Tractor and loader makers need a gear-type hydraulic pump to feed steering and lift circuits. The machine turns it anticlockwise, seen from the shaft end, and has its own relief valve. It works outdoors on mineral oil. A farm workshop must be able to change a leaking shaft seal without opening the pumping chamber.

The machine fixes the connections. Four studs pass through 9.3 mm holes on 75 × 90 mm. The drive axis lies centrally between them, 28.5 mm below the upper pair, in a 60 mm locating bore that takes a 6 mm high pilot. Nothing else but the shaft may stand proud of the mounting face. A coupling with a 6 × 12 × 16 mm straight-sided spline, two retaining rings and an M6 end screw takes a shaft ending 35.5 mm from that face.

Pipes arrive on both sides, suction right and pressure left seen from the shaft end, 48 mm behind the mounting face and 16.5 mm below the drive axis. Their flanges have a 14 mm bore and four M8 screws on a 38 mm circle; their faces stand 80 mm apart.

The maker is a hydraulics firm with its own foundry and machine shop. Its gear hobs cut only involute teeth.

| Target | Value |
|---|---|
| Delivery at 2,400 rev/min and 160 bar | at least 28 l/min |
| Continuous pressure | 160 bar |
| Pressure peaks, without yielding | 250 bar |
| Pressure cycles, 0 to 160 bar | 1,000,000 |
| Drive torque at 160 bar | at most 50 N m |
| Speed | 500 to 3,000 rev/min |
| Oil temperature | up to 80 °C |
| Mass | at most 2.0 kg |
| Space behind the mounting face | 95 deep, 105 wide, 130 mm high |
| Yearly volume | 20,000 |

## Design

**From a flow to a pair of gears**

At 2,400 rev/min, 28 l/min is 11.7 cm³ a turn. If leakage and filling cost 15%, I need 13.7 cm³. The torque limit caps it: with 15% friction loss, 50 N m at 160 bar drives 2π × 42.5 / 16 = 16.7 cm³. I aim for about 14.

The ports lie 16.5 mm below the drive axis. Gear centres of 33 mm put them exactly between the gears, where the oil enters and leaves. Twelve standard teeth of module 2.75 fit these centres, but they are undercut and need a 23.8 mm face. Ten teeth of module 3 are taller and need only 22 mm. Ten teeth escape undercut if the profile shift exceeds 1 − 5 sin² 20° = 0.42; I use 0.59, which leaves 0.26 mm of backlash for when pressure pushes the gears together. With 38.94 mm tips the displacement is 2π × 22 × (19.47² − 16.5² − 8.86²/12) = 13.9 cm³.

The pressure also pushes each gear sideways. Over the full projected side it would give 16 MPa × 22 × 38.94 = 13.7 kN. About 0.8 of that acts, so 11 kN, shared by two bearings. An 18 mm journal in a 20 mm long bush then carries 5,500 / (18 × 20) = 15 MPa, which suits a bought steel-backed bronze and PTFE bush running in oil.

Each gear is one piece with its shaft. A separate gear would have only 13.0 − 9.0 = 4 mm of metal between bore and tooth root, and a normal keyway would take 2.8 of it. The shafts are forged in 20MnCr5, turned, hobbed, case-hardened to 60 HRC and ground. The straight-sided spline has to be milled, since our hobs can't cut it.

**Closing the gear ends in a short pump**

Leakage across the gear faces grows with the cube of the gap. The chamber needs about 0.2 mm of end play to be makeable, or 0.1 mm a side; a film of 0.01 mm would leak a thousandth as much. So something must float and be pressed onto the gears by the outlet oil.

Thick floating blocks that also hold the bushes would do it. With 20 mm blocks the chamber is 62 mm deep; add 21.5 mm of cover and a 10 mm floor and the pump is 93.5 mm deep, nearly all of the 95 allowed. Instead I press the bushes into housing and cover, and float a 4.8 mm phosphor bronze plate at each end. The pump is then 21.5 + 62.5 = 84 mm deep.

A rubber seal shaped like a 3, in the back of each plate, keeps outlet oil on the outlet side and round the rim. I estimate that it acts on 1,190 mm² of the back, against 970 to 1,090 mm² in the teeth, so the plate stays on the gears without being rammed into them. A polyamide strip keeps the rubber out of the gap behind the plate. The plates are blanked from strip, milled and lapped.

Oil that leaks along the journals lubricates the bushes. It returns through 4.5 mm galleries to the inlet. The room behind the shaft seal joins the same drain, so the lip sees only suction pressure.

**Two castings and four bolts**

I estimate the pump at 1.7 kg, half of it castings. Iron is 2.7 times as dense as aluminium and would bring it to about 3.1 kg, so iron is out. An extruded body would need a second cover and a second pressure joint. A cast housing can be closed at the back. I choose gravity dies, with A356 for the cover and the stronger 357 for the housing. The volume justifies the dies, and they let the castings take a T6 heat treatment. Pressure die castings trap gas and blister in it. The dies ask for 2° of draft, rounded corners and 1.2 mm of stock on machined faces. The housing's chamber and bush seats are bored in one clamping, and so are the cover's boss and bush seats.

If 160 bar filled the joint to the outer edge of its O-ring groove, 3,480 mm², it would part the castings with 56 kN; at 250 bar, 87 kN. Four M10 bolts at 48 N m clamp with about 4 × 48 / (0.2 × 0.010) = 96 kN. That is a tenth over 87, less than torque tightening scatters, so at 250 bar the joint isn't shown to stay shut; the least clamp must be worked out, with stronger bolts if it falls short.

Bolts outside the mounting studs would make the flange about 128 mm wide. I put them inside, at ±28 and ±29.5 mm. Their heads must stay under the mounting face, so they sit 9.2 mm deep: a 2.2 mm washer and a 6 mm head leave 1 mm. They have small 14 mm hexagons, because the wells come within about 1 mm of the hub that holds the shaft seal. They enter the housing by 15.5 mm, in lugs 24 mm thick.

Half the side load of both gears, some 11 kN, reaches the cover. Friction in the joint would hold only about (96 − 56) × 0.15 = 6 kN. A 4.5 mm boss on the cover therefore fits the chamber with 0.04 mm of play and carries the load. One side of the chamber is straight, so the boss enters one way round only.

The shaft seal, 18 × 30 × 7, is bought and sits behind a circlip at the front. O-ring, circlip, bushes, bolts and spring washers are bought too.

**Putting it together**

1. Press two bushes into each casting, oil grooves toward the outlet, and a seal and strip into the rear plate.
2. Slide the rear plate into the housing, seal toward the floor. Add both gears, oiled, then the front plate, its seal and strip, and the O-ring.
3. Press the shaft seal into the cover and fit the circlip.
4. Lower the cover over a sleeve on the spline. Push it toward the inlet, so that the boss already bears on the wall, and tighten the bolts crosswise.
5. Put the warning tag over the spline.

**Against the brief**

- Delivery: to be tested. The gears displace 13.9 × 2.4 = 33 l/min, so 84% must arrive.
- Continuous 160 bar: to be tested. I estimate 70 to 105 MPa in the walls, but 125 to 160 at the tight corner under the seal's legs, the outlet's mouth and the backs of the outlet-side lugs. The housing's alloy can yield at about 275.
- Peaks of 250 bar: to be tested. Those spots scale to 195 to 250 MPa. In A356, which yields at about 185, they would yield locally, though the walls wouldn't. Larger lugs would crowd the nuts on the mounting studs, whose axes are only 9.7 mm from the lugs. The housing is instead cast in 357, the sort without beryllium, whose fumes would harm our founders; it can yield at about 275 MPa after T6 but is dearer. With 275 / 250 = 1.1, that is only a tenth above a stress I've estimated, so bars cut from the outlet-side lugs must show more than 250, and a housing with strain gauges must take 250 bar without lasting strain. The cover, in A356, has no stress estimate yet; it needs one before release, and 357 if 250 bar brings it near 185.
- A million cycles: to be tested on first articles with pressure impulses. The first threads on the outlet side are the doubtful place. So are the 160 MPa spots: ±80 about a mean of 80 is near what cast 357 bears. Both need a fatigue sum first, and rounder corners or recessed threads if it fails.
- Torque: 13.9 × 16 / 2π = 35 N m ideal, about 42 with losses. Met by estimate.
- Speed: to be tested. At 3,000 rev/min oil enters the 14 mm port at 4.5 m/s, so the suction line should be 25 mm right up to its flange.
- Oil at 80 °C: nitrile seals and polyamide suit it; to be tested with the delivery.
- Outdoors: the shaft seal has a dust lip; rust, above all on the blackened circlip, is to be tested.
- Mass: about 1.7 kg of 2.0, met by estimate.
- Space: 84 deep, 93 wide, 114.5 mm high, within 95 × 105 × 130. Met.
- Volume: the dies and forgings are chosen for 20,000 a year; output is to be tested in production.
- Connections and seal change: met. Holes 9.3 on 75 × 90, the upper pair 45 − 16.5 = 28.5 above the drive axis; pilot 59.9 × 6; shaft end at 35.5; ports 21.5 + 26.5 = 48 back, their faces 2 × 40 = 80 apart. The circlip and seal come out from the shaft end.

One weakness remains in use. Driven the wrong way, the pump puts pressure behind the shaft seal and blows it out. An arrow cast on the inlet side shows the rotation, but it won't stop hot oil from spraying out. Each pump therefore leaves with a tag over its spline, which has to come off before mounting and tells the fitter to check the drive's rotation and the sides of the pipes first. The hazard stays open until the buyer confirms that the drive can't reverse; if it can, the room behind the shaft seal needs its own drain to the tank. The model shows the pump ready to mount, so without the tag.

design.py (build123d, millimetres) builds the pieces and their assembly, and ends with product, the parts list, where each made piece names the folder of its shop programs. Its other words: bodies: what moves as one, the first standing still; joins: how the copies of a body hold; joints: a tree, each at 0 in the pose drawn; flexible: thin and springy; couples: gears, screws, belts and cables; order: each copy with the way it comes from, and how far; show: about six seconds of the product at work; stands: false if it is held, hung or bolted down; mounted: what a wall, door or bench holds; part_of: the larger machine; yearly: how many are made in a year; spec: the ratings, loads, sizes and flows of such a product; tolerances: datums, sizes and fits that matter, by piece.

FILE: design.py
"""External gear pump, 14 cm3 a turn, 160 bar, left-hand rotation.
In every piece z runs along the shafts toward the spline, y toward the drive gear and x toward the inlet."""

import math

from build123d import *


# Gears: 2 pi b (ra^2 - rw^2 - pb^2 / 12) = 13.9 cm3 a turn, contact ratio 1.1
CENTRES = 33
MODULE, TEETH, SHIFT, PRESSURE_ANGLE = 3, 10, 0.59, 20  # 0.26 of backlash, as pressure pushes the gears together
CHAMBER_D, TIP_PLAY, GEAR_W = 39, 0.06, 22
JOURNAL_D, JOURNAL_L = 17.97, 26  # 18 f7, right through the bush
UNDERCUT_D, UNDERCUT_W, UNDERCUT_R = 17.4, 2.5, 0.8  # DIN 509 E 0.8 x 0.3
CENTRE_HOLE_D, END_CHAMFER = 4, 0.8
AXIS_Y, TIP_D = CENTRES / 2, CHAMBER_D - TIP_PLAY
BASE_R, ROOT_R = MODULE * TEETH / 2 * math.cos(math.radians(PRESSURE_ANGLE)), MODULE * (TEETH / 2 + SHIFT - 1.25)
AXES = [(0, AXIS_Y), (0, -AXIS_Y)]

# Shaft end: straight-sided spline 6 x 12 x 16; heights are from the mounting face
SPLINES, SPLINE_ROOT_D, SPLINE_D, SPLINE_W, SPLINE_ROOT_R = 6, 11.95, 15.95, 3.45, 0.5
SHAFT_END, SPLINE_FROM, RUN_OUT_R = 35.5, 11.8, 10
LEAD_FROM, LEAD_TO = 2.2, 5  # cone that leads the seal's lips onto their track
RING_GROOVES, RING_GROOVE_D, RING_GROOVE_W = (11.8, 31.1), 15, 1.4
END_THREAD, END_TAPPED, END_DRILLED, END_SINK_D = 6, 10, 15, 7.5  # M6 in a 60 degree centre

# Castings
STOCK, DRAFT, POCKET_DRAFT = 1.2, 2, 5
PITCH = {6: 1, 8: 1.25, 10: 1.5}
TAP_DRILL = {6: 5, 8: 6.8, 10: 8.5}
DRILL_POINT, LEAD_IN, EDGE_BREAK = 140, 0.5, 0.3

# Mounting flange: tractor pump pattern, holes 9.3 on 75 x 90, pilot 60 e9 x 6
FLANGE_W, FLANGE_H, FLANGE_T, EAR_T, PARTING, SEAM = 93, 114.5, 10.5, 15.5, 6.5, 0.15
MOUNT_X, MOUNT_Y, MOUNT_D = 37.5, 45, 9.3
CROWN_X, CROWN_R, WAIST_X, WAIST_R = 11, 40, 42, 12
PILOT_D, PILOT_H, HUB_R, ARMS, ARM_W, TIP_W, TIP_FROM = 59.9, 6, 19, 5, 6.5, 11, 26.5
POCKET_DEPTH, SPOKE_W, EYE_R = 4, 4.5, 8.3
RIM = [(4, 53), (41.7, 48.5), (41.7, 12), (37.5, 2)]  # inner edge, from the middle rib to the waist
UPPER_RING_R, LOWER_RING_R, IDLER_BOSS_R, RING_H, DIMPLE_DEPTH = 31.5, 33, 15.5, 0.5, 1
EJECTOR_MARKS, EJECTOR_D = [(12, -43), (32, -9)], 5
NOTCH = [(38, 7.5), (32, 8), (38, 21)]  # beside the lug on the cover's back
COVER_T, EAR_R = 21.5, FLANGE_W / 2 - MOUNT_X

# Cover bolts: M10 x 30 with the small hexagon of GOST 7796, on DIN 127 washers
BOLT_X, BOLT_Y, BOLT_D, BOLT_L, HEAD_AF, HEAD_H = 28, 29.5, 10, 30, 14, 6
WASHER_D, WASHER_BORE, WASHER_T = 18.1, 10.2, 2.2
SEAT_D, SEAT_DEPTH, WELL_R, WELL_DEPTH = 20.5, 9.2, 10.75, 6.2  # takes an ISO 2725 socket with the 10 square, 20 across
BOLT_HOLE_D, BOLT_TAPPED, BOLT_DRILLED = 11, 18, 20.5  # blind in the lugs; the bolts enter 1.5 d

# Boss on the cover's back: it locates the cover in the chamber, one way round only, and bears 11 kN of side load
BOSS_D, BOSS_H, BOSS_WAIST_R, BOSS_BREAK = 38.96, 4.5, 8, 0.2  # 39 f7

# Housing; depths are from the joint face
JOINT_R, LUG_R, COLLAR_T, COLLAR_BLEND, BLEND = 35, 8.5, 24, 4.5, 2
BODY_R, BODY_L, TAIL_ANGLE, TAIL_L = 29.5, 32.5, 33, 58
NOSE_W, NOSE_H, HOUSING_L = 41, 63.5, 62.5  # round the rear bearings
FLOOR_R = 3  # the chamber's corner peaks at 90 MPa under 160 bar
LEG_CORNER_R, LEG_PATH_W, LEG_PATH_FROM, LEG_PATH_TO = 0.5, 10, -40, 10  # a tight corner and a lead-in where the seal legs go
LEG_PATH_R = (CHAMBER_D - LEG_PATH_W) / 2
ARROW_Y, ARROW_L, ARROW_W, ARROW_DEPTH, ARROW_H = 13, 14, 7, 7, 0.6  # shows the rotation, on the inlet side
# Ports: bore 14, four M8 x 12 on a circle of 38
PAD_X, PORT_DEPTH, PORT_D, PORT_CIRCLE, PAD_ARM_W, PAD_DIAMOND = 40, 26.5, 14, 38, 15.5, 21
PORT_THREAD, PORT_TAPPED, PORT_DRILLED = 8, 12, 14
CHANNEL_X, CHANNEL_D = 12, 14  # leads the inlet along the gears and behind both plates
SUCTION_X, SUCTION_D, SUCTION_FROM, SUCTION_L = 13.5, 20, 13, 18  # a pocket that spreads the inlet over the teeth

# Bearings: ISO 3547 wrapped bushes in H7 seats, at 15 MPa. The gears' side leakage flows through each, and back to the inlet by a gallery
BUSH_BORE, BUSH_D, BUSH_L, BUSH_SUNK, BUSH_SEAT = 18, 20, 20, 0.2, 22  # set by a stepped mandrel
OIL_GROOVE_W, OIL_GROOVE_DEPTH = 5, 0.4
GALLERY_X, GALLERY_Y, GALLERY_D, GALLERY_L = 12, 7, 4.5, 21.2
RECESS_X, RECESS_Y, RECESS_D, RECESS_W = 4, 13.3, 19, 2  # joins each seat's far end to its gallery
GALLERIES, RECESSES = [(GALLERY_X, GALLERY_Y), (GALLERY_X, -GALLERY_Y)], [(RECESS_X, RECESS_Y), (RECESS_X, -RECESS_Y)]

# Pressure plates: outlet oil outside the 3-shaped seal presses on 1,190 mm2 of the back, in line with 970 to 1,090 in the teeth
PLATE_T, PLATE_D, PLATE_BORE, PLATE_WAIST_R, PLATE_BREAK = 4.8, 38.94, 19, 4, 0.4
FILM, FLOAT = 0.03, 0.07  # oil between gear and plate, which pressure thins to 0.01, and the gap behind the plate
RELIEF_LAND, RELIEF_W, RELIEF_R, RELIEF_DEPTH = 7.6, 8.5, 2, 1.2  # vents the oil that the mesh traps
BLEED_R, BLEED_W, BLEED_DEPTH, BLEED_FROM, BLEED_TO = 20, 3, 0.8, 50, 215  # leads outlet oil round the rim to two teeth from the inlet
BEVEL, BEVEL_FROM = 3.3, LEG_PATH_TO - 1  # the back edge clears the chamber's corner
LOW_R, BRIDGE_X, LEG_Y, LOW_BLEND = 11, 1, 15.5, 4.5  # the drained zone inside the seal
RETURN_W = 3  # a groove from the galleries to the inlet
GROOVE_W, GROOVE_DEPTH = 3.4, 2
SEAL_W, SEAL_H, SEAL_STEP, BACKUP_W, BACKUP_H = 2.4, 2.6, 0.95, 1.2, 1.2  # the lip is squeezed 20%
SEAL_END_D = CHAMBER_D + 0.3  # the legs press on the chamber wall
PIP_D, PIP_H, PIP_GRIP, PIP_ANGLES = 1.6, 1.6, 0.15, (30, 90, 150, 225)  # keep seal and strip in the groove
STACK = GEAR_W + 2 * (FILM + PLATE_T + FLOAT)
CHAMBER_DEPTH, GEAR_Z = BOSS_H + STACK, -COVER_T - BOSS_H - STACK / 2

# Cover seal: O-ring 64 x 2.5 in an oval groove
CORD, ORING_R, ORING_GROOVE_W, ORING_GROOVE_DEPTH = 2.5, 22.75, 3.3, 1.9

# Shaft seal DIN 3760 AS 18 x 30 x 7, behind a circlip DIN 472 30 x 1.2
LIP_SEAL_D, LIP_SEAL_W = 30, 7
CLIP_Z, CLIP_T, CLIP_GROOVE_D, CLIP_GROOVE_W = 2.6, 1.2, 31.4, 1.3
CLIP_B, CLIP_LUG, CLIP_HOLE, CLIP_GAP = 3, 4.8, 2, 5.5
SHOULDER = CLIP_Z - LIP_SEAL_W - 0.3  # the circlip still enters over the widest seal

# Limits that keep the end play, the seals' squeeze and the bearings in line
GROUND_TOL, DEPTH_TOL, GROOVE_TOL, RUBBER_TOL = 0.005, 0.02, 0.03, 0.15
HOUSING_POSITION, COVER_POSITION = 0.02, 0.03  # of bores, boss and bush seats
BOSS_FIT, PILOT_FIT = [-0.01, 0.015], [-0.03, 0.04]  # 39 f7 and 60 e9

HEIGHT = FLANGE_H / 2
SHAFT_TURN, CLIP_TURN, BOLT_TURNS = -5, 160, (-5, 10, 20, 30)

CORNERS = [(-1, 1), (1, 1), (1, -1), (-1, -1)]
MOUNTS, BOLTS = [(x * MOUNT_X, y * MOUNT_Y) for x, y in CORNERS], [(x * BOLT_X, y * BOLT_Y) for x, y in CORNERS]
UP, DOWN = (Align.CENTER, Align.CENTER, Align.MIN), (Align.CENTER, Align.CENTER, Align.MAX)
OUTWARD = (Align.MIN, Align.CENTER)


def tan(degrees):
    return math.tan(math.radians(degrees))


def polar(r, degrees):
    return Vector(r, 0).rotate(Axis.Z, degrees)


def level(shape, z):
    """The edges that lie at height z."""
    return shape.edges().filter_by(lambda e: all(abs((e @ t).Z - z) < 1e-3 for t in (0, 0.5, 1)))


def kinks(sketch):
    """The corners of a sketch that aren't rounded yet."""
    def sharp(v):
        ways = [e % t for e in sketch.edges() for t in (0, 1) if (e @ t - Vector(v)).length < 1e-4]
        return abs(ways[0].dot(ways[1])) < 0.9999
    return sketch.vertices().filter_by(sharp)


def point(d):
    """The length of a drill's point."""
    return d / 2 / tan(DRILL_POINT / 2)


def drilling(d, depth, thread=0, tapped=0, sink=0, sink_angle=90):
    """The room of a blind hole down from z = 0, with its drill point, thread and countersink."""
    with BuildPart(mode=Mode.PRIVATE) as room:
        with BuildSketch(Plane.XZ):
            Polygon((0, 0), (0, -depth - point(d)), (d / 2, -depth), (d / 2, 0), align=None)
            Polygon((0, 0), (0, -sink / 2 / tan(sink_angle / 2)), (sink / 2, 0), align=None)
            if thread:
                Rectangle(thread / 2, tapped, align=(Align.MIN, Align.MAX))
        revolve(axis=Axis.Z)
    return room.part


def joint_outline():
    """Where cover and housing meet: an oval with a lug for each bolt."""
    with BuildSketch(mode=Mode.PRIVATE) as outline:
        SlotCenterToCenter(CENTRES, 2 * JOINT_R, rotation=90)
        with Locations((BOLT_X, 0), (-BOLT_X, 0)):
            SlotCenterToCenter(2 * BOLT_Y, 2 * LUG_R, rotation=90)
        fillet(kinks(outline), 5)
    return outline.sketch


def flange_outline():
    with BuildSketch(mode=Mode.PRIVATE) as outline:
        with BuildLine():
            ear = CenterArc((MOUNT_X, MOUNT_Y), EAR_R, 0, 120, mode=Mode.PRIVATE)
            slope = PointArcTangentLine((CROWN_X, FLANGE_H / 2), ear, Side.LEFT)
            RadiusArc(slope @ 1, ear @ 0, EAR_R)
            Polyline(ear @ 0, (FLANGE_W / 2, 0), (0, 0), (0, FLANGE_H / 2), slope @ 0)
        make_face()
        mirror(about=Plane.XZ)
        with Locations((WAIST_X + WAIST_R, 0)):
            Circle(WAIST_R, mode=Mode.SUBTRACT)
        mirror(about=Plane.YZ)
        fillet(kinks(outline).filter_by(lambda v: abs(v.Y) > MOUNT_Y), CROWN_R)
        fillet(kinks(outline), 6)
    return outline.sketch


def pocket_outlines():
    """The four pockets in the mounting face, between rim, ribs, rings and the eyes of the mounting holes."""
    with BuildSketch(mode=Mode.PRIVATE) as pockets:
        Polygon(*[(x, -y) for x, y in RIM], *RIM[::-1], align=None)
        with Locations(*[(MOUNT_X + EYE_R, side * (MOUNT_Y + EYE_R)) for side in (1, -1)]):
            RectangleRounded(4 * EYE_R, 4 * EYE_R, EYE_R, mode=Mode.SUBTRACT)
        with Locations(AXES[1]):
            Circle(IDLER_BOSS_R, mode=Mode.SUBTRACT)
        spoke = Pos(AXES[0]) * Rot(Z=360 / ARMS - 90)
        with Locations(spoke):
            Circle(UPPER_RING_R, mode=Mode.SUBTRACT)
            Rectangle(FLANGE_W, SPOKE_W, align=OUTWARD, mode=Mode.SUBTRACT)
        with BuildSketch(mode=Mode.PRIVATE) as half_ring:
            Circle(LOWER_RING_R)
            split(bisect_by=Plane.XZ)
        add(spoke * half_ring.sketch, mode=Mode.SUBTRACT)
        fillet(kinks(pockets), 2.5)
        mirror(about=Plane.YZ)
    return pockets.sketch


def drafted(outline, start, end, angle=DRAFT, blend=0):
    """An outline at height start, narrowing up or down to height end, where its edge may be rounded."""
    solids = []
    for face in outline.faces():
        with BuildPart(mode=Mode.PRIVATE) as body:
            extrude(Pos(Z=start) * face, end - start, dir=(0, 0, 1))
            if angle:
                draft(body.faces().filter_by(Plane.XY, reverse=True), Plane.XY.offset(start), math.copysign(angle, end - start))
            if blend:
                fillet(level(body, end), blend)
        solids.append(body.solid())
    return Part(solids)


def pilot_gap(width, inner, outer, corner=0):
    """The part of a ring that lies between two of the pilot's arms, about +y."""
    with BuildSketch(mode=Mode.PRIVATE) as gap:
        Circle(outer)
        Circle(inner, mode=Mode.SUBTRACT)
        with PolarLocations(0, ARMS, -90):
            Rectangle(FLANGE_W, width, align=OUTWARD, mode=Mode.SUBTRACT)
        add(gap.faces().sort_by(Axis.Y)[-1], mode=Mode.REPLACE)
        if corner:
            fillet(kinks(gap), corner)
    return gap.face()


def figure_eight(d, waist=PLATE_WAIST_R):
    with BuildSketch(mode=Mode.PRIVATE) as outline:
        with Locations(*AXES):
            Circle(d / 2)
        split(bisect_by=Plane.YZ)
        fillet(kinks(outline).sort_by(Axis.X)[-1], waist)
        mirror(about=Plane.YZ)
    return outline.sketch


def chamber_outline(d):
    """Both bores, joined by a straight wall on the outlet side."""
    with BuildSketch(mode=Mode.PRIVATE) as outline:
        add(figure_eight(d, BOSS_WAIST_R))
        Rectangle(d / 2, CENTRES, align=(Align.MAX, Align.CENTER))
    return outline.sketch


def rim_slots(r, start, end, width):
    """A curved slot about each shaft; angles run from the inlet side, away from the mesh."""
    with BuildSketch(mode=Mode.PRIVATE) as slots:
        with BuildLine(mode=Mode.PRIVATE):
            arc = CenterArc(AXES[0], r, start, end - start)
        SlotArc(arc, width)
        mirror(about=Plane.XZ)
    return slots.sketch


def bearing_rooms():
    """Both bush seats with their drains, down from z = 0."""
    gallery = drilling(GALLERY_D, GALLERY_L, sink=GALLERY_D)
    with BuildPart(mode=Mode.PRIVATE) as rooms:
        with Locations(*AXES):
            Cylinder(BUSH_D / 2, BUSH_SEAT, align=DOWN)
            Cone(BUSH_D / 2, BUSH_D / 2 + LEAD_IN, LEAD_IN, align=DOWN)
        with BuildSketch(Plane.XY.offset(-BUSH_SEAT)):
            SlotCenterPoint((Vector(AXES[0]) + RECESSES[0]) / 2, RECESSES[0], RECESS_D)
            mirror(about=Plane.XZ)
        extrude(amount=RECESS_W)
        with Locations(*GALLERIES):
            add(gallery)
    return rooms.part


def cover_casting():
    top = PILOT_H + STOCK
    flange, pockets, joint = flange_outline(), pocket_outlines(), joint_outline()
    dimple, window = pilot_gap(ARM_W, HUB_R, TIP_FROM, 2), pilot_gap(TIP_W, TIP_FROM - 3, UPPER_RING_R + 1)
    half_gap = split(pilot_gap(ARM_W, TIP_FROM - 3, UPPER_RING_R + 1), Plane.YZ)
    with BuildSketch() as ledges:  # the upper arms have a straight flank, so a ledge runs right round each upper well
        add(Pos(AXES[0]) * Rot(Z=360 / ARMS) * half_gap)
        mirror(about=Plane.YZ)
    with BuildSketch() as front:  # the parting leaves a seam round the flange
        add(flange)
        offset(amount=-SEAM)
    with BuildSketch() as ears:  # round the mounting holes, each tied to its bolt lug
        for hole, bolt in zip(MOUNTS, BOLTS):
            SlotCenterPoint(bolt, hole, 2 * EAR_R - 0.4)
    with BuildSketch() as back:
        add(joint)
        for x, y in CORNERS:
            Polygon(*[(x * a, y * b) for a, b in NOTCH][::-x * y], align=None, mode=Mode.SUBTRACT)
        fillet(kinks(back), 1.8)
    with BuildSketch() as pilot, Locations(AXES[0]):
        Circle(PILOT_D / 2 + STOCK + PILOT_H * tan(DRAFT))
    with BuildSketch() as wells, Locations(*BOLTS):
        Circle(WELL_R)
    with BuildPart() as casting:
        add(drafted(front.sketch, -PARTING, STOCK))
        add(drafted(flange, -PARTING, -FLANGE_T))
        add(drafted(back.sketch, -FLANGE_T, -COVER_T - STOCK))
        fillet(casting.faces().filter_by(Plane.XY).filter_by_position(Axis.Z, -EAR_T, -PARTING - 1)[0].inner_wires()[0].edges(), 1.5)
        add(drafted(ears.sketch, -FLANGE_T, -EAR_T, blend=1))
        add(drafted(chamber_outline(BOSS_D + 2 * STOCK), -COVER_T - STOCK, -COVER_T - BOSS_H - STOCK))
        fillet(casting.faces().filter_by(Plane.XY).sort_by(Axis.Z)[1].inner_wires()[0].edges(), 1.5)
        add(drafted(pockets, STOCK, -POCKET_DEPTH, POCKET_DRAFT, 1.5), mode=Mode.SUBTRACT)
        with Locations(*[(side * x, y, -POCKET_DEPTH) for x, y in EJECTOR_MARKS for side in (1, -1)]):
            Cone(EJECTOR_D / 2, EJECTOR_D / 2 - 0.2, 0.2, align=UP)
        add(drafted(pilot.sketch, STOCK, top))
        for k, floor in enumerate((-DIMPLE_DEPTH, RING_H, -DIMPLE_DEPTH, -DIMPLE_DEPTH, RING_H)):  # leaves a hub with five arms
            place = Pos(AXES[0]) * Rot(Z=k * 360 / ARMS)
            add(place * drafted(dimple, top, floor, blend=1 if floor < 0 else 0), mode=Mode.SUBTRACT)
            add(place * drafted(window, top, RING_H, POCKET_DRAFT), mode=Mode.SUBTRACT)
        add(drafted(ledges.sketch, top, RING_H), mode=Mode.SUBTRACT)
        add(drafted(wells.sketch, top, -WELL_DEPTH, blend=1.5), mode=Mode.SUBTRACT)
    return casting.part


def seal_bore():
    """(r, z) of the seal's seat, from the mouth to the shoulder."""
    r = LIP_SEAL_D / 2
    return [(r + tan(30), PILOT_H), (r, PILOT_H - 1), (r, SHOULDER)]


def make_cover():
    casting, boss, bearings = cover_casting(), chamber_outline(BOSS_D), bearing_rooms()
    with BuildPart() as cover:
        add(casting)
        split(bisect_by=Plane.XY.offset(-COVER_T))
        extrude(Pos(Z=-COVER_T) * boss, BOSS_H, dir=(0, 0, -1))
        chamfer(level(cover, -COVER_T - BOSS_H), BOSS_BREAK)
        with BuildSketch(Plane.XZ.offset(-AXIS_Y)):  # mounting face, pilot, seal seat and circlip groove
            r = PILOT_D / 2
            Polygon((0, SHOULDER), *seal_bore()[::-1], (r - LEAD_IN, PILOT_H), (r, PILOT_H - LEAD_IN), (r, 0),
                    (FLANGE_H, 0), (FLANGE_H, 2 * PILOT_H), (0, 2 * PILOT_H), align=None)
            with Locations((0, CLIP_Z)):
                Rectangle(CLIP_GROOVE_D / 2, CLIP_GROOVE_W, align=Align.MIN)
        revolve(axis=Axis((0, AXIS_Y, 0), (0, 0, 1)), mode=Mode.SUBTRACT)
        chamfer(cover.faces().sort_by_distance(MOUNTS[0])[0].outer_wire().edges(), EDGE_BREAK)
        with Locations(Pos(), Pos(Z=-EAR_T) * Rot(X=180)), Locations(*MOUNTS):
            CounterSinkHole(MOUNT_D / 2, MOUNT_D / 2 + EDGE_BREAK, EAR_T / 2, 90)
        with Locations(*BOLTS):
            Hole(BOLT_HOLE_D / 2)
            Cylinder(SEAT_D / 2, SEAT_DEPTH, align=DOWN, mode=Mode.SUBTRACT)
        add(Pos(Z=-COVER_T - BOSS_H) * Rot(X=180) * bearings, mode=Mode.SUBTRACT)
    return cover.part


def pad_outline():
    """A port pad; the square arm, along -x, runs on past the joint face."""
    with BuildSketch(mode=Mode.PRIVATE) as pad:
        RegularPolygon(PAD_DIAMOND, 4)
        for turn in (0, 90):
            SlotCenterToCenter(PORT_CIRCLE, PAD_ARM_W, rotation=turn)
        Rectangle(2 * PORT_DEPTH, PAD_ARM_W, align=(Align.MAX, Align.CENTER))
        fillet(kinks(pad), 6)
    return pad.sketch


def housing_casting():
    """Drafted along x, from a parting through both shaft axes."""
    joint, pad = joint_outline(), offset(pad_outline(), PAD_X * tan(DRAFT))
    with BuildPart() as collar:
        add(drafted(joint, STOCK, -BODY_L))
        split(bisect_by=Plane((BOLT_X + LUG_R, 0, -COLLAR_T), z_dir=(-tan(DRAFT), 0, 1)))
        fillet(collar.faces().sort_by(Axis.Z)[0].edges(), COLLAR_BLEND)
    with BuildSketch() as oval:
        SlotCenterToCenter(CENTRES, 2 * BODY_R, rotation=90)
    with BuildSketch() as nose:
        SlotOverall(NOSE_H, NOSE_W, rotation=90)
    with BuildSketch() as arrow:
        Rectangle(ARROW_L / 2, ARROW_W / 3, align=OUTWARD)
        Polygon((ARROW_L / 2, -ARROW_W / 2), (ARROW_L, 0), (ARROW_L / 2, ARROW_W / 2), align=None)
    with BuildPart() as casting:
        add(drafted(oval.sketch, -BODY_L, -TAIL_L, TAIL_ANGLE))
        add(drafted(nose.sketch, -BODY_L, -HOUSING_L - 2 * STOCK, POCKET_DRAFT, 6))
        fillet(casting.edges(Select.NEW).filter_by_position(Axis.Z, -HOUSING_L, -BODY_L - 1), 3)
        extrude(oval.sketch, -BODY_L)
        fillet(level(casting, -BODY_L), 5)
        add(collar.part)
        fillet(casting.edges(Select.NEW), BLEND)
        add(Pos(Z=-PORT_DEPTH) * Rot(Y=90) * drafted(pad, 0, PAD_X + STOCK))
        fillet(casting.edges(Select.NEW).filter_by_position(Axis.Z, -HOUSING_L, 0), BLEND)
        split(bisect_by=Plane.XY.offset(STOCK), keep=Keep.BOTTOM)
        split(bisect_by=Plane((NOSE_W / 2, 0, -HOUSING_L - STOCK), z_dir=(-tan(DRAFT), 0, 1)))
        split(bisect_by=Plane.YZ)
        mirror(about=Plane.YZ)
        add(Pos(BOLT_X + LUG_R, ARROW_Y, -ARROW_DEPTH) * (Plane.YZ * drafted(arrow.sketch, -1, ARROW_H, 10)))
    return casting.part


def make_housing():
    casting = housing_casting()
    bolt = drilling(TAP_DRILL[BOLT_D], BOLT_DRILLED, BOLT_D, BOLT_TAPPED, BOLT_D + 2 * LEAD_IN)
    screw = drilling(TAP_DRILL[PORT_THREAD], PORT_DRILLED, PORT_THREAD, PORT_TAPPED, PORT_THREAD + 2 * LEAD_IN)
    port = drilling(PORT_D, PAD_X - CHANNEL_X, sink=PORT_D + 2 * LEAD_IN)
    bores, channel, bearings = chamber_outline(CHAMBER_D), Pos(CHANNEL_X, 0) * Circle(CHANNEL_D / 2), bearing_rooms()
    leg_paths, mouths = [rim_slots(LEG_PATH_R, LEG_PATH_FROM, LEG_PATH_TO, LEG_PATH_W + more) for more in (0, 2 * LEAD_IN)]
    with BuildPart() as housing:
        add(casting)
        Box(2 * PAD_X, FLANGE_H, HOUSING_L, align=DOWN, mode=Mode.INTERSECT)
        chamfer([edge for k in (0, -1) for edge in housing.faces().sort_by(Axis.X)[k].edges()], EDGE_BREAK)
        add(drafted(bores, 0, -CHAMBER_DEPTH, 0, FLOOR_R), mode=Mode.SUBTRACT)
        add(drafted(channel, 0, -CHAMBER_DEPTH, 0, LEG_CORNER_R), mode=Mode.SUBTRACT)
        add(drafted(leg_paths, 0, -CHAMBER_DEPTH, 0, LEG_CORNER_R), mode=Mode.SUBTRACT)
        add(drafted(mouths, 0, -2, 30), mode=Mode.SUBTRACT)
        with Locations((SUCTION_X, 0, -SUCTION_FROM)):
            Cylinder(SUCTION_D / 2, SUCTION_L, align=DOWN, mode=Mode.SUBTRACT)
        with BuildSketch():
            SlotCenterToCenter(CENTRES, 2 * ORING_R + ORING_GROOVE_W, rotation=90)
            SlotCenterToCenter(CENTRES, 2 * ORING_R - ORING_GROOVE_W, rotation=90, mode=Mode.SUBTRACT)
        extrude(amount=-ORING_GROOVE_DEPTH, mode=Mode.SUBTRACT)
        add(Pos(Z=-CHAMBER_DEPTH) * bearings, mode=Mode.SUBTRACT)
        with Locations(*BOLTS):
            add(bolt, mode=Mode.SUBTRACT)
        with Locations(*[Pos(side * PAD_X, 0, -PORT_DEPTH) * Rot(Y=side * 90) for side in (1, -1)]):
            add(port, mode=Mode.SUBTRACT)
            with PolarLocations(PORT_CIRCLE / 2, 4):
                add(screw, mode=Mode.SUBTRACT)
    return housing.part


def involute(roll):
    """A point of the flank above the tooth gap on +x; roll is in radians."""
    half_tooth = math.degrees((math.pi / 2 + 2 * SHIFT * tan(PRESSURE_ANGLE)) / TEETH + tan(PRESSURE_ANGLE)) - PRESSURE_ANGLE
    return polar(BASE_R * math.hypot(1, roll), 180 / TEETH - half_tooth + math.degrees(roll - math.atan(roll)))


def tooth_gap():
    """The room between two teeth, about +x."""
    flank = [involute(0.15 + 0.125 * k) for k in range(8)]
    with BuildSketch(mode=Mode.PRIVATE) as gap:
        with BuildLine():
            TangentArc((ROOT_R, 0), flank[0], tangent=(0, 1))
            Spline(*flank)
            Line(flank[-1], (CHAMBER_D, 0))
            mirror(about=Plane.XZ)
        make_face()
    return gap.sketch


def journal(side):
    """(r, z) of a short journal, from the gear's tip to the centre hole; z = 0 is the middle of the gear."""
    r, face, end = JOURNAL_D / 2, GEAR_W / 2, GEAR_W / 2 + JOURNAL_L
    points = [(TIP_D / 2, face), (UNDERCUT_D / 2, face), (UNDERCUT_D / 2, face + UNDERCUT_W - 1), (r, face + UNDERCUT_W),
              (r, end - END_CHAMFER), (r - END_CHAMFER, end), (CENTRE_HOLE_D / 2, end), (0, end - CENTRE_HOLE_D / 2 / tan(30))]
    return [(r, side * z) for r, z in points]


def gear_shaft(front):
    gap = tooth_gap()
    with BuildPart() as gear:
        with BuildSketch(Plane.XZ) as section:
            Polygon(*journal(-1)[::-1], *front, align=None)
            fillet(section.vertices().filter_by(lambda v: math.dist((v.X, abs(v.Y)), (UNDERCUT_D / 2, GEAR_W / 2)) < 0.01), UNDERCUT_R)
        revolve(axis=Axis.Z)
        with BuildSketch(), PolarLocations(0, TEETH, 180 / TEETH):
            add(gap)
        extrude(amount=GEAR_W / 2, both=True, mode=Mode.SUBTRACT)
    return gear.part


def make_driven_gear():
    return gear_shaft(journal(1))


def spline_gap():
    """The room between two splines, about +x."""
    with BuildSketch(mode=Mode.PRIVATE) as gap:
        Rectangle(JOURNAL_D, SPLINE_D)
        Circle(SPLINE_ROOT_D / 2, mode=Mode.SUBTRACT)
        with PolarLocations(0, SPLINES, 180 / SPLINES):
            Rectangle(SPLINE_D, SPLINE_W, align=OUTWARD, mode=Mode.SUBTRACT)
        add(gap.faces().sort_by(Axis.X)[-1], mode=Mode.REPLACE)
        fillet(gap.vertices().group_by(Axis.X)[0], SPLINE_ROOT_R)
    return gap.face()


def make_drive_gear():
    r, root, end = SPLINE_D / 2, SPLINE_ROOT_D / 2, SHAFT_END - GEAR_Z
    shaft = gear_shaft([*journal(1)[:4], (JOURNAL_D / 2, LEAD_FROM - GEAR_Z), (r, LEAD_TO - GEAR_Z), (r, end - END_CHAMFER), (r - END_CHAMFER, end), (0, end)])
    end_hole = drilling(TAP_DRILL[END_THREAD], END_DRILLED, END_THREAD, END_TAPPED, END_SINK_D, 60)
    section = Pos(Z=SPLINE_FROM) * spline_gap()
    with BuildPart() as gap:
        extrude(section, SHAFT_END - SPLINE_FROM, dir=(0, 0, 1))
        revolve(section, Axis((root + RUN_OUT_R, 0, SPLINE_FROM), (0, -1, 0)), 45)
    with BuildPart() as gear:
        add(shaft)
        with Locations((0, 0, -GEAR_Z)), PolarLocations(0, SPLINES):
            add(gap.part, mode=Mode.SUBTRACT)
        with BuildSketch(Plane.XZ), Locations(*[(RING_GROOVE_D / 2, z - GEAR_Z) for z in RING_GROOVES]):
            Rectangle(1, RING_GROOVE_W, align=Align.MIN)
        revolve(axis=Axis.Z, mode=Mode.SUBTRACT)
        with Locations((0, 0, end)):
            add(end_hole, mode=Mode.SUBTRACT)
    return gear.part


def low_zone(grown):
    """The zone behind a plate that drains to the inlet, grown outward."""
    with BuildSketch(mode=Mode.PRIVATE) as zone:
        with Locations((BRIDGE_X, 0)):
            Rectangle(PLATE_D, LEG_Y, align=Align.MIN)
        with Locations(AXES[0]):
            Circle(LOW_R)
        mirror(about=Plane.XZ)
        fillet(kinks(zone), LOW_BLEND)
        if grown:
            offset(amount=grown)
    return zone.sketch


def three(inner, outer, d=PLATE_D):
    """A band shaped like a 3 round the drained zone; its legs end at the chamber wall."""
    with BuildSketch(mode=Mode.PRIVATE) as band:
        add(low_zone(outer))
        add(low_zone(inner), mode=Mode.SUBTRACT)
        add(figure_eight(d), mode=Mode.INTERSECT)
    return band.sketch


def make_pressure_plate():
    """Its back lies on z = 0, the thrust face below."""
    outline, groove = figure_eight(PLATE_D), three(0, GROOVE_W)
    bleed, bevel = rim_slots(BLEED_R, BLEED_FROM, BLEED_TO, BLEED_W), rim_slots(BLEED_R, BEVEL_FROM, BLEED_TO, 2 * BEVEL)
    with BuildPart() as plate:
        extrude(outline, PLATE_T, dir=(0, 0, -1))
        chamfer(level(plate, 0), PLATE_BREAK)
        add(drafted(bevel, 0, -FLOOR_R, 45), mode=Mode.SUBTRACT)
        with Locations(Pos(Z=-PLATE_T) * Rot(Y=180)), Locations(*AXES):
            CounterSinkHole(PLATE_BORE / 2, PLATE_BORE / 2 + PLATE_BREAK, counter_sink_angle=90)
        with BuildSketch():
            add(groove)
            SlotCenterPoint((GALLERY_X, 0), GALLERIES[0], RETURN_W)
        extrude(amount=-GROOVE_DEPTH, mode=Mode.SUBTRACT)
        extrude(Pos(Z=-PLATE_T) * bleed, BLEED_DEPTH, dir=(0, 0, 1), mode=Mode.SUBTRACT)
        with BuildSketch(Plane.XY.offset(-PLATE_T)), PolarLocations(RELIEF_LAND / 2, 2):
            RectangleRounded(PLATE_D / 2, RELIEF_W, RELIEF_R, align=OUTWARD)
        extrude(amount=RELIEF_DEPTH, mode=Mode.SUBTRACT)
    return plate.part


def make_plate_seal():
    """Drawn unsqueezed. Its step lifts the backup strip across the gap behind the plate."""
    foot, lip = three(0, SEAL_W, SEAL_END_D), three(BACKUP_W, SEAL_W, SEAL_END_D)
    with BuildPart() as seal:
        extrude(foot, SEAL_STEP, dir=(0, 0, 1))
        extrude(lip, SEAL_H, dir=(0, 0, 1))
        fillet(level(seal, SEAL_H).sort_by(Axis.X)[-2:], LEG_CORNER_R)
        with BuildSketch():
            with Locations(*[polar(LOW_R + GROOVE_W + PIP_GRIP - PIP_D / 2, angle) + AXES[0] for angle in PIP_ANGLES]):
                Circle(PIP_D / 2)
            mirror(about=Plane.XZ)
        extrude(amount=PIP_H)
    return seal.part


def make_backup_strip():
    band = three(0, BACKUP_W)
    with BuildPart() as strip:
        extrude(band, BACKUP_H, dir=(0, 0, 1))
        fillet(level(strip, BACKUP_H).sort_by(Axis.X)[-2:], LEG_CORNER_R)
    return strip.part


def make_bush():
    with BuildPart() as bush:
        Cylinder(BUSH_D / 2, BUSH_L, align=UP)
        Hole(BUSH_BORE / 2)
        chamfer(bush.edges().filter_by(GeomType.CIRCLE), 0.2)
        with BuildSketch():  # the oil groove runs along the joint, on the unloaded side
            Rectangle(BUSH_D, OIL_GROOVE_W, align=(Align.MAX, Align.CENTER))
            Circle(BUSH_BORE / 2 + OIL_GROOVE_DEPTH, mode=Mode.INTERSECT)
            Rectangle(BUSH_D, 0.25, align=(Align.MAX, Align.CENTER))
        extrude(amount=BUSH_L, mode=Mode.SUBTRACT)
    return bush.part


def make_cover_seal():
    with BuildSketch() as oval:
        SlotCenterToCenter(CENTRES, 2 * ORING_R, rotation=90)
    with BuildPart() as ring:
        with BuildSketch(Plane(oval.wire() @ 0, z_dir=oval.wire() % 0)):
            Circle(CORD / 2)
        sweep(path=oval.wire())
    return ring.part


def make_shaft_seal():
    """The air side lies on z = 0; the lips are drawn as they sit on the shaft."""
    r, h, w = JOURNAL_D / 2, (LIP_SEAL_D - JOURNAL_D) / 2, LIP_SEAL_W
    case = [(0.93, 0), (1, 0.1), (1, 0.9), (0.93, 1), (0.76, 1), (0.72, 0.95), (0.72, 0.28)]
    lips = [(0.3, 0.28), (0.25, 0.42), (0.3, 0.56), (0.3, 0.76), (0.36, 0.8), (0.36, 0.88), (0.3, 0.95), (0.23, 0.95), (0, 0.72),
            (0.2, 0.28), (0, 0.18), (0, 0.12), (0.16, 0), (0.24, 0), (0.28, 0.06), (0.32, 0)]
    with BuildPart() as seal:
        with BuildSketch(Plane.XZ):
            Polygon(*[(r + a * h, b * w) for a, b in case], *[(r + a * w, b * w) for a, b in lips], align=None)
            with Locations((r + 0.34 * w, 0.66 * w)):
                Circle(0.07 * w)  # garter spring
        revolve(axis=Axis.Z)
    return seal.part


def make_circlip():
    outer = CLIP_GROOVE_D / 2
    reach, across = outer - CLIP_LUG + CLIP_HOLE, CLIP_GAP / 2 + CLIP_HOLE
    turn = math.degrees(math.asin(across / reach))
    with BuildPart() as ring:
        with BuildSketch() as flat:
            Circle(outer + CLIP_B)
            with Locations((0, -0.2 * CLIP_B)):
                Circle(outer - 0.8 * CLIP_B, mode=Mode.SUBTRACT)
            with Locations(Rot(Z=turn) * Pos(-CLIP_GAP / 4, -outer)):
                Rectangle(2 * CLIP_HOLE + CLIP_GAP / 2, 2 * CLIP_LUG)
            mirror(about=Plane.YZ)
            Circle(outer, mode=Mode.INTERSECT)
            Rectangle(CLIP_GAP, 2 * outer, align=(Align.CENTER, Align.MAX), mode=Mode.SUBTRACT)
            fillet(flat.vertices(), 0.2 * CLIP_B)
            with Locations(polar(reach, turn - 90), polar(reach, -turn - 90)):
                Circle(CLIP_HOLE / 2, mode=Mode.SUBTRACT)
        extrude(amount=CLIP_T)
    return ring.part


def make_washer():
    with BuildPart() as washer:
        Cylinder(WASHER_D / 2, WASHER_T, align=UP)
        Hole(WASHER_BORE / 2)
        with Locations(Location((WASHER_D / 2, 0, WASHER_T / 2), (30, 0, 0))):  # the slanting split
            Box(WASHER_D / 2, 0.5, 4 * WASHER_T, mode=Mode.SUBTRACT)
    return washer.part


def make_bolt():
    with BuildPart() as bolt:
        with BuildSketch():
            RegularPolygon(HEAD_AF / 2, 6, major_radius=False)
        extrude(amount=HEAD_H)
        Cone(0.45 * HEAD_AF + HEAD_H / tan(30), 0.45 * HEAD_AF, HEAD_H, align=UP, mode=Mode.INTERSECT)
        Cylinder(BOLT_D / 2, BOLT_L, align=DOWN)
        chamfer(level(bolt, -BOLT_L), 0.6)
    return bolt.part


if __name__ == "__main__":
    pump = Location(Plane((0, 0, HEIGHT), (0, 1, 0), (1, 0, 0)))
    joint, shaft = pump * Pos(Z=-COVER_T), pump * Pos(AXES[0])
    ends = [pump * Pos(Z=GEAR_Z) * Rot(X=turn) * Pos(Z=STACK / 2) for turn in (0, 180)]  # at the cover, at the floor
    seats = [pump * Pos(x, y, -SEAT_DEPTH) * Rot(Z=turn) for (x, y), turn in zip(BOLTS, BOLT_TURNS)]
    plate, seal, strip = make_pressure_plate(), make_plate_seal(), make_backup_strip()
    bush, washer, bolt = make_bush(), make_washer(), make_bolt()
    assembly = Compound(children=[
        joint * make_housing(),  # Housing-1
        pump * make_cover(),  # Cover-1
        pump * Pos(0, AXIS_Y, GEAR_Z) * Rot(Z=SHAFT_TURN) * make_drive_gear(),  # Drive gear-1
        pump * Pos(0, -AXIS_Y, GEAR_Z) * Rot(Z=180 / TEETH - SHAFT_TURN) * make_driven_gear(),  # Driven gear-1
        *[end * Pos(Z=-FLOAT) * plate for end in ends],  # Pressure plate
        *[end * Pos(Z=-FLOAT - GROOVE_DEPTH) * seal for end in ends],  # Plate seal
        *[end * Pos(Z=-BACKUP_H) * strip for end in ends],  # Backup strip
        *[end * Pos(x, y, BUSH_SUNK) * bush for end in ends for x, y in AXES],  # Bush
        joint * Pos(Z=CORD / 2 - ORING_GROOVE_DEPTH) * make_cover_seal(),  # Cover seal-1
        shaft * Pos(Z=SHOULDER + LIP_SEAL_W) * Rot(X=180) * make_shaft_seal(),  # Shaft seal-1
        shaft * Pos(Z=CLIP_Z) * Rot(Z=CLIP_TURN) * make_circlip(),  # Circlip-1
        *[seat * washer for seat in seats],  # Washer
        *[seat * Pos(Z=WASHER_T) * bolt for seat in seats],  # Bolt
    ])

FRONT, BACK, PORT_AT = [1, 0, 0], [-1, 0, 0], -COVER_T - PORT_DEPTH
BOSS_ENDS = [[0, side * (AXIS_Y + BOSS_D / 2), -COVER_T - BOSS_H / 2] for side in (1, -1)]
product = {
    "name": "Hydraulic gear pump, 14 cm3, left-hand",
    "yearly": 20000,
    "pieces": {
        "Housing": {"folder": "housing", "material": "aluminium 357", "finish": "cast aluminium"},  # the sort without beryllium
        "Cover": {"folder": "cover", "material": "aluminium A356", "finish": "cast aluminium"},
        "Drive gear": {"folder": "drive_gear", "material": "case-hardening steel 20MnCr5", "finish": "dark steel"},
        "Driven gear": {"folder": "driven_gear", "material": "case-hardening steel 20MnCr5", "finish": "dark steel"},
        "Pressure plate": {"folder": "pressure_plate", "material": "phosphor bronze", "finish": "bronze"},
        "Plate seal": {"folder": "plate_seal", "material": "rubber NBR", "finish": "black rubber"},
        "Backup strip": {"folder": "backup_strip", "material": "PA6", "finish": "white plastic"},
        "Bush": {"bought": "wrapped composite bush 18 x 20 x 20, with oil groove", "material": "mild steel strip with sintered bronze and PTFE lining", "finish": "tin-plated steel", "grams": 8.7},
        "Cover seal": {"bought": "O-ring 64 x 2.5, NBR 90", "material": "rubber NBR", "finish": "black rubber", "grams": 1.3},
        "Shaft seal": {"bought": "rotary shaft seal 18 x 30 x 7, type AS, nbr", "material": "rubber NBR", "finish": "black rubber", "grams": 7},
        "Circlip": {"bought": "bore circlip DIN 472 30 x 1.2, groove 31.4 x 1.3", "material": "spring steel", "finish": "blackened spring steel", "grams": 2, "flexible": True},  # sprung in with pliers
        "Washer": {"bought": "spring lock washer M10, DIN 127 B, 10.2 x 18.1 x 2.2", "material": "spring steel", "finish": "zinc steel", "grams": 2.6},
        "Bolt": {"bought": "hexagon bolt M10x30, small head 14 AF, GOST 7796, class 8.8", "material": "zinc steel", "finish": "zinc steel", "grams": 25,
                 "threads": [{"male": True, "d": BOLT_D, "pitch": PITCH[BOLT_D], "from": [0, 0, 0], "to": [0, 0, -BOLT_L]}]},
    },
    "tolerances": {
        "Housing": {"datums": [[BOLT_X, 0, 0], *[[0, side * (AXIS_Y + CHAMBER_D / 2), -BOSS_H] for side in (1, -1)]],
                    "features": [*[{"at": [x, y, z], "d": d, "size": "H7", "position": HOUSING_POSITION}
                                   for d, z in ((CHAMBER_D, -BOSS_H), (BUSH_D, -CHAMBER_DEPTH - BUSH_L / 2)) for x, y in AXES],
                                 {"at": [0, 0, -CHAMBER_DEPTH], "place": DEPTH_TOL}, {"at": [ORING_R, 0, -ORING_GROOVE_DEPTH], "place": GROOVE_TOL}]},
        "Cover": {"datums": [[BOLT_X, 0, -COVER_T], *BOSS_ENDS],
                  "features": [*[{"at": at, "size": BOSS_FIT, "position": COVER_POSITION} for at in BOSS_ENDS],
                               *[{"at": [x, y, -COVER_T], "d": BUSH_D, "size": "H7", "position": COVER_POSITION} for x, y in AXES],
                               {"at": [0, 0, -COVER_T - BOSS_H], "place": DEPTH_TOL}, {"at": [0, AXIS_Y - PILOT_D / 2, PILOT_H / 2], "size": PILOT_FIT}]},
        **{gear: {"datums": [[JOURNAL_D / 2, 0, -GEAR_W], [LOW_R, 0, -GEAR_W / 2]],
                  "features": [{"at": [TIP_D / 2, 0, 0], "size": "h6"}, {"at": [LOW_R, 0, GEAR_W / 2], "place": GROUND_TOL}]} for gear in ("Drive gear", "Driven gear")},
        "Pressure plate": {"features": [*[{"at": [RELIEF_LAND / 4, 0, z], "place": GROUND_TOL} for z in (0, -PLATE_T)], {"at": [0, 0, -GROOVE_DEPTH], "place": GROOVE_TOL}]},
        "Plate seal": {"datums": [[0, 0, 0]], "features": [{"at": [BRIDGE_X - (BACKUP_W + SEAL_W) / 2, 0, SEAL_H], "place": RUBBER_TOL}]},
    },
    "bodies": {"case": ["Housing-1", "Cover-1"], "drive gear": ["Drive gear-1"], "driven gear": ["Driven gear-1"]},
    # bushes and shaft seal are sold oversize and drawn as fitted
    "joins": [["Bush-1", "Cover-1", "press"], ["Bush-2", "Cover-1", "press"], ["Bush-3", "Housing-1", "press"], ["Bush-4", "Housing-1", "press"],
              ["Shaft seal-1", "Cover-1", "press"]],
    # the shaft turns freely both ways, but may be driven only anticlockwise, seen from its end
    "joints": [{"name": "drive", "type": "hinge", "on": "case", "moves": "drive gear", "at": [GEAR_Z, 0, HEIGHT + AXIS_Y], "axis": FRONT},
               {"name": "idler", "type": "hinge", "on": "case", "moves": "driven gear", "at": [GEAR_Z, 0, HEIGHT - AXIS_Y], "axis": FRONT}],
    "couples": [{"follows": "idler", "drive": "drive", "ratio": -1, "between": ["Driven gear-1", "Drive gear-1"]}],
    "order": [
        {"put": ["Housing-1"]},
        {"put": ["Bush-3", "Bush-4"], "from": FRONT, "travel": 60},
        {"group": "rear plate", "steps": [{"put": ["Pressure plate-2"]}, {"put": ["Plate seal-2"], "from": BACK, "travel": 10},
                                          {"put": ["Backup strip-2"], "from": BACK, "travel": 10}]},
        {"put": ["@rear plate"], "from": FRONT, "travel": 45},
        {"put": ["Drive gear-1"], "from": FRONT, "travel": 65},
        {"put": ["Driven gear-1"], "from": FRONT, "travel": 120},
        {"put": ["Pressure plate-1"], "from": FRONT, "travel": 70},
        {"put": ["Plate seal-1"], "from": FRONT, "travel": 70},
        {"put": ["Backup strip-1"], "from": FRONT, "travel": 70},
        {"put": ["Cover seal-1"], "from": FRONT, "travel": 65},
        {"group": "cover", "steps": [{"put": ["Cover-1"]}, {"put": ["Bush-1", "Bush-2"], "from": BACK, "travel": 25},
                                     {"put": ["Shaft seal-1"], "from": FRONT, "travel": 15}, {"put": ["Circlip-1"], "from": FRONT, "travel": 10}]},
        {"put": ["@cover"], "from": FRONT, "travel": 65},
        {"put": [f"Washer-{k}" for k in (1, 2, 3, 4)], "from": FRONT, "travel": 20},
        {"put": [f"Bolt-{k}" for k in (1, 2, 3, 4)], "from": FRONT, "travel": 45},
    ],
    "show": [{"move": {"drive": 1080}, "seconds": 6, "steady": True}],
    "stands": False,
    "mounted": ["Cover-1"],
    "part_of": "tractor hydraulic system",
    "spec": {
        "size": [SHAFT_END + COVER_T + HOUSING_L, FLANGE_W, FLANGE_H],
        "mates": [["Cover-1", "NSh pump flange 75 x 90, pilot 60"], ["Drive gear-1", "straight spline 6 x 12 x 16"], ["Housing-1", "PCD 38"], ["Housing-1", "M8"]],
        "loads": [{"joint": "drive", "newton_metres": 42}, {"in": "Housing-1", "bar": 160}],
        "work": [{"drive": "drive", "by": "motor", "out": "idler", "travel": 360, "newtons": 18000, "rated": 42000}],
        # one stream, which the tooth spaces carry from the suction passage (1 bar absolute) to the delivery passage
        "flows": [{"of": "mineral oil", "bar": 1, "in": [PORT_AT, PAD_X - 2, HEIGHT], "out": [GEAR_Z, SUCTION_X + SUCTION_D / 4, HEIGHT], "bore": 10},
                  {"of": "mineral oil", "bar": 160, "in": [GEAR_Z, -CHANNEL_X - 2, HEIGHT], "out": [PORT_AT, 2 - PAD_X, HEIGHT], "bore": 8}],
    },
}
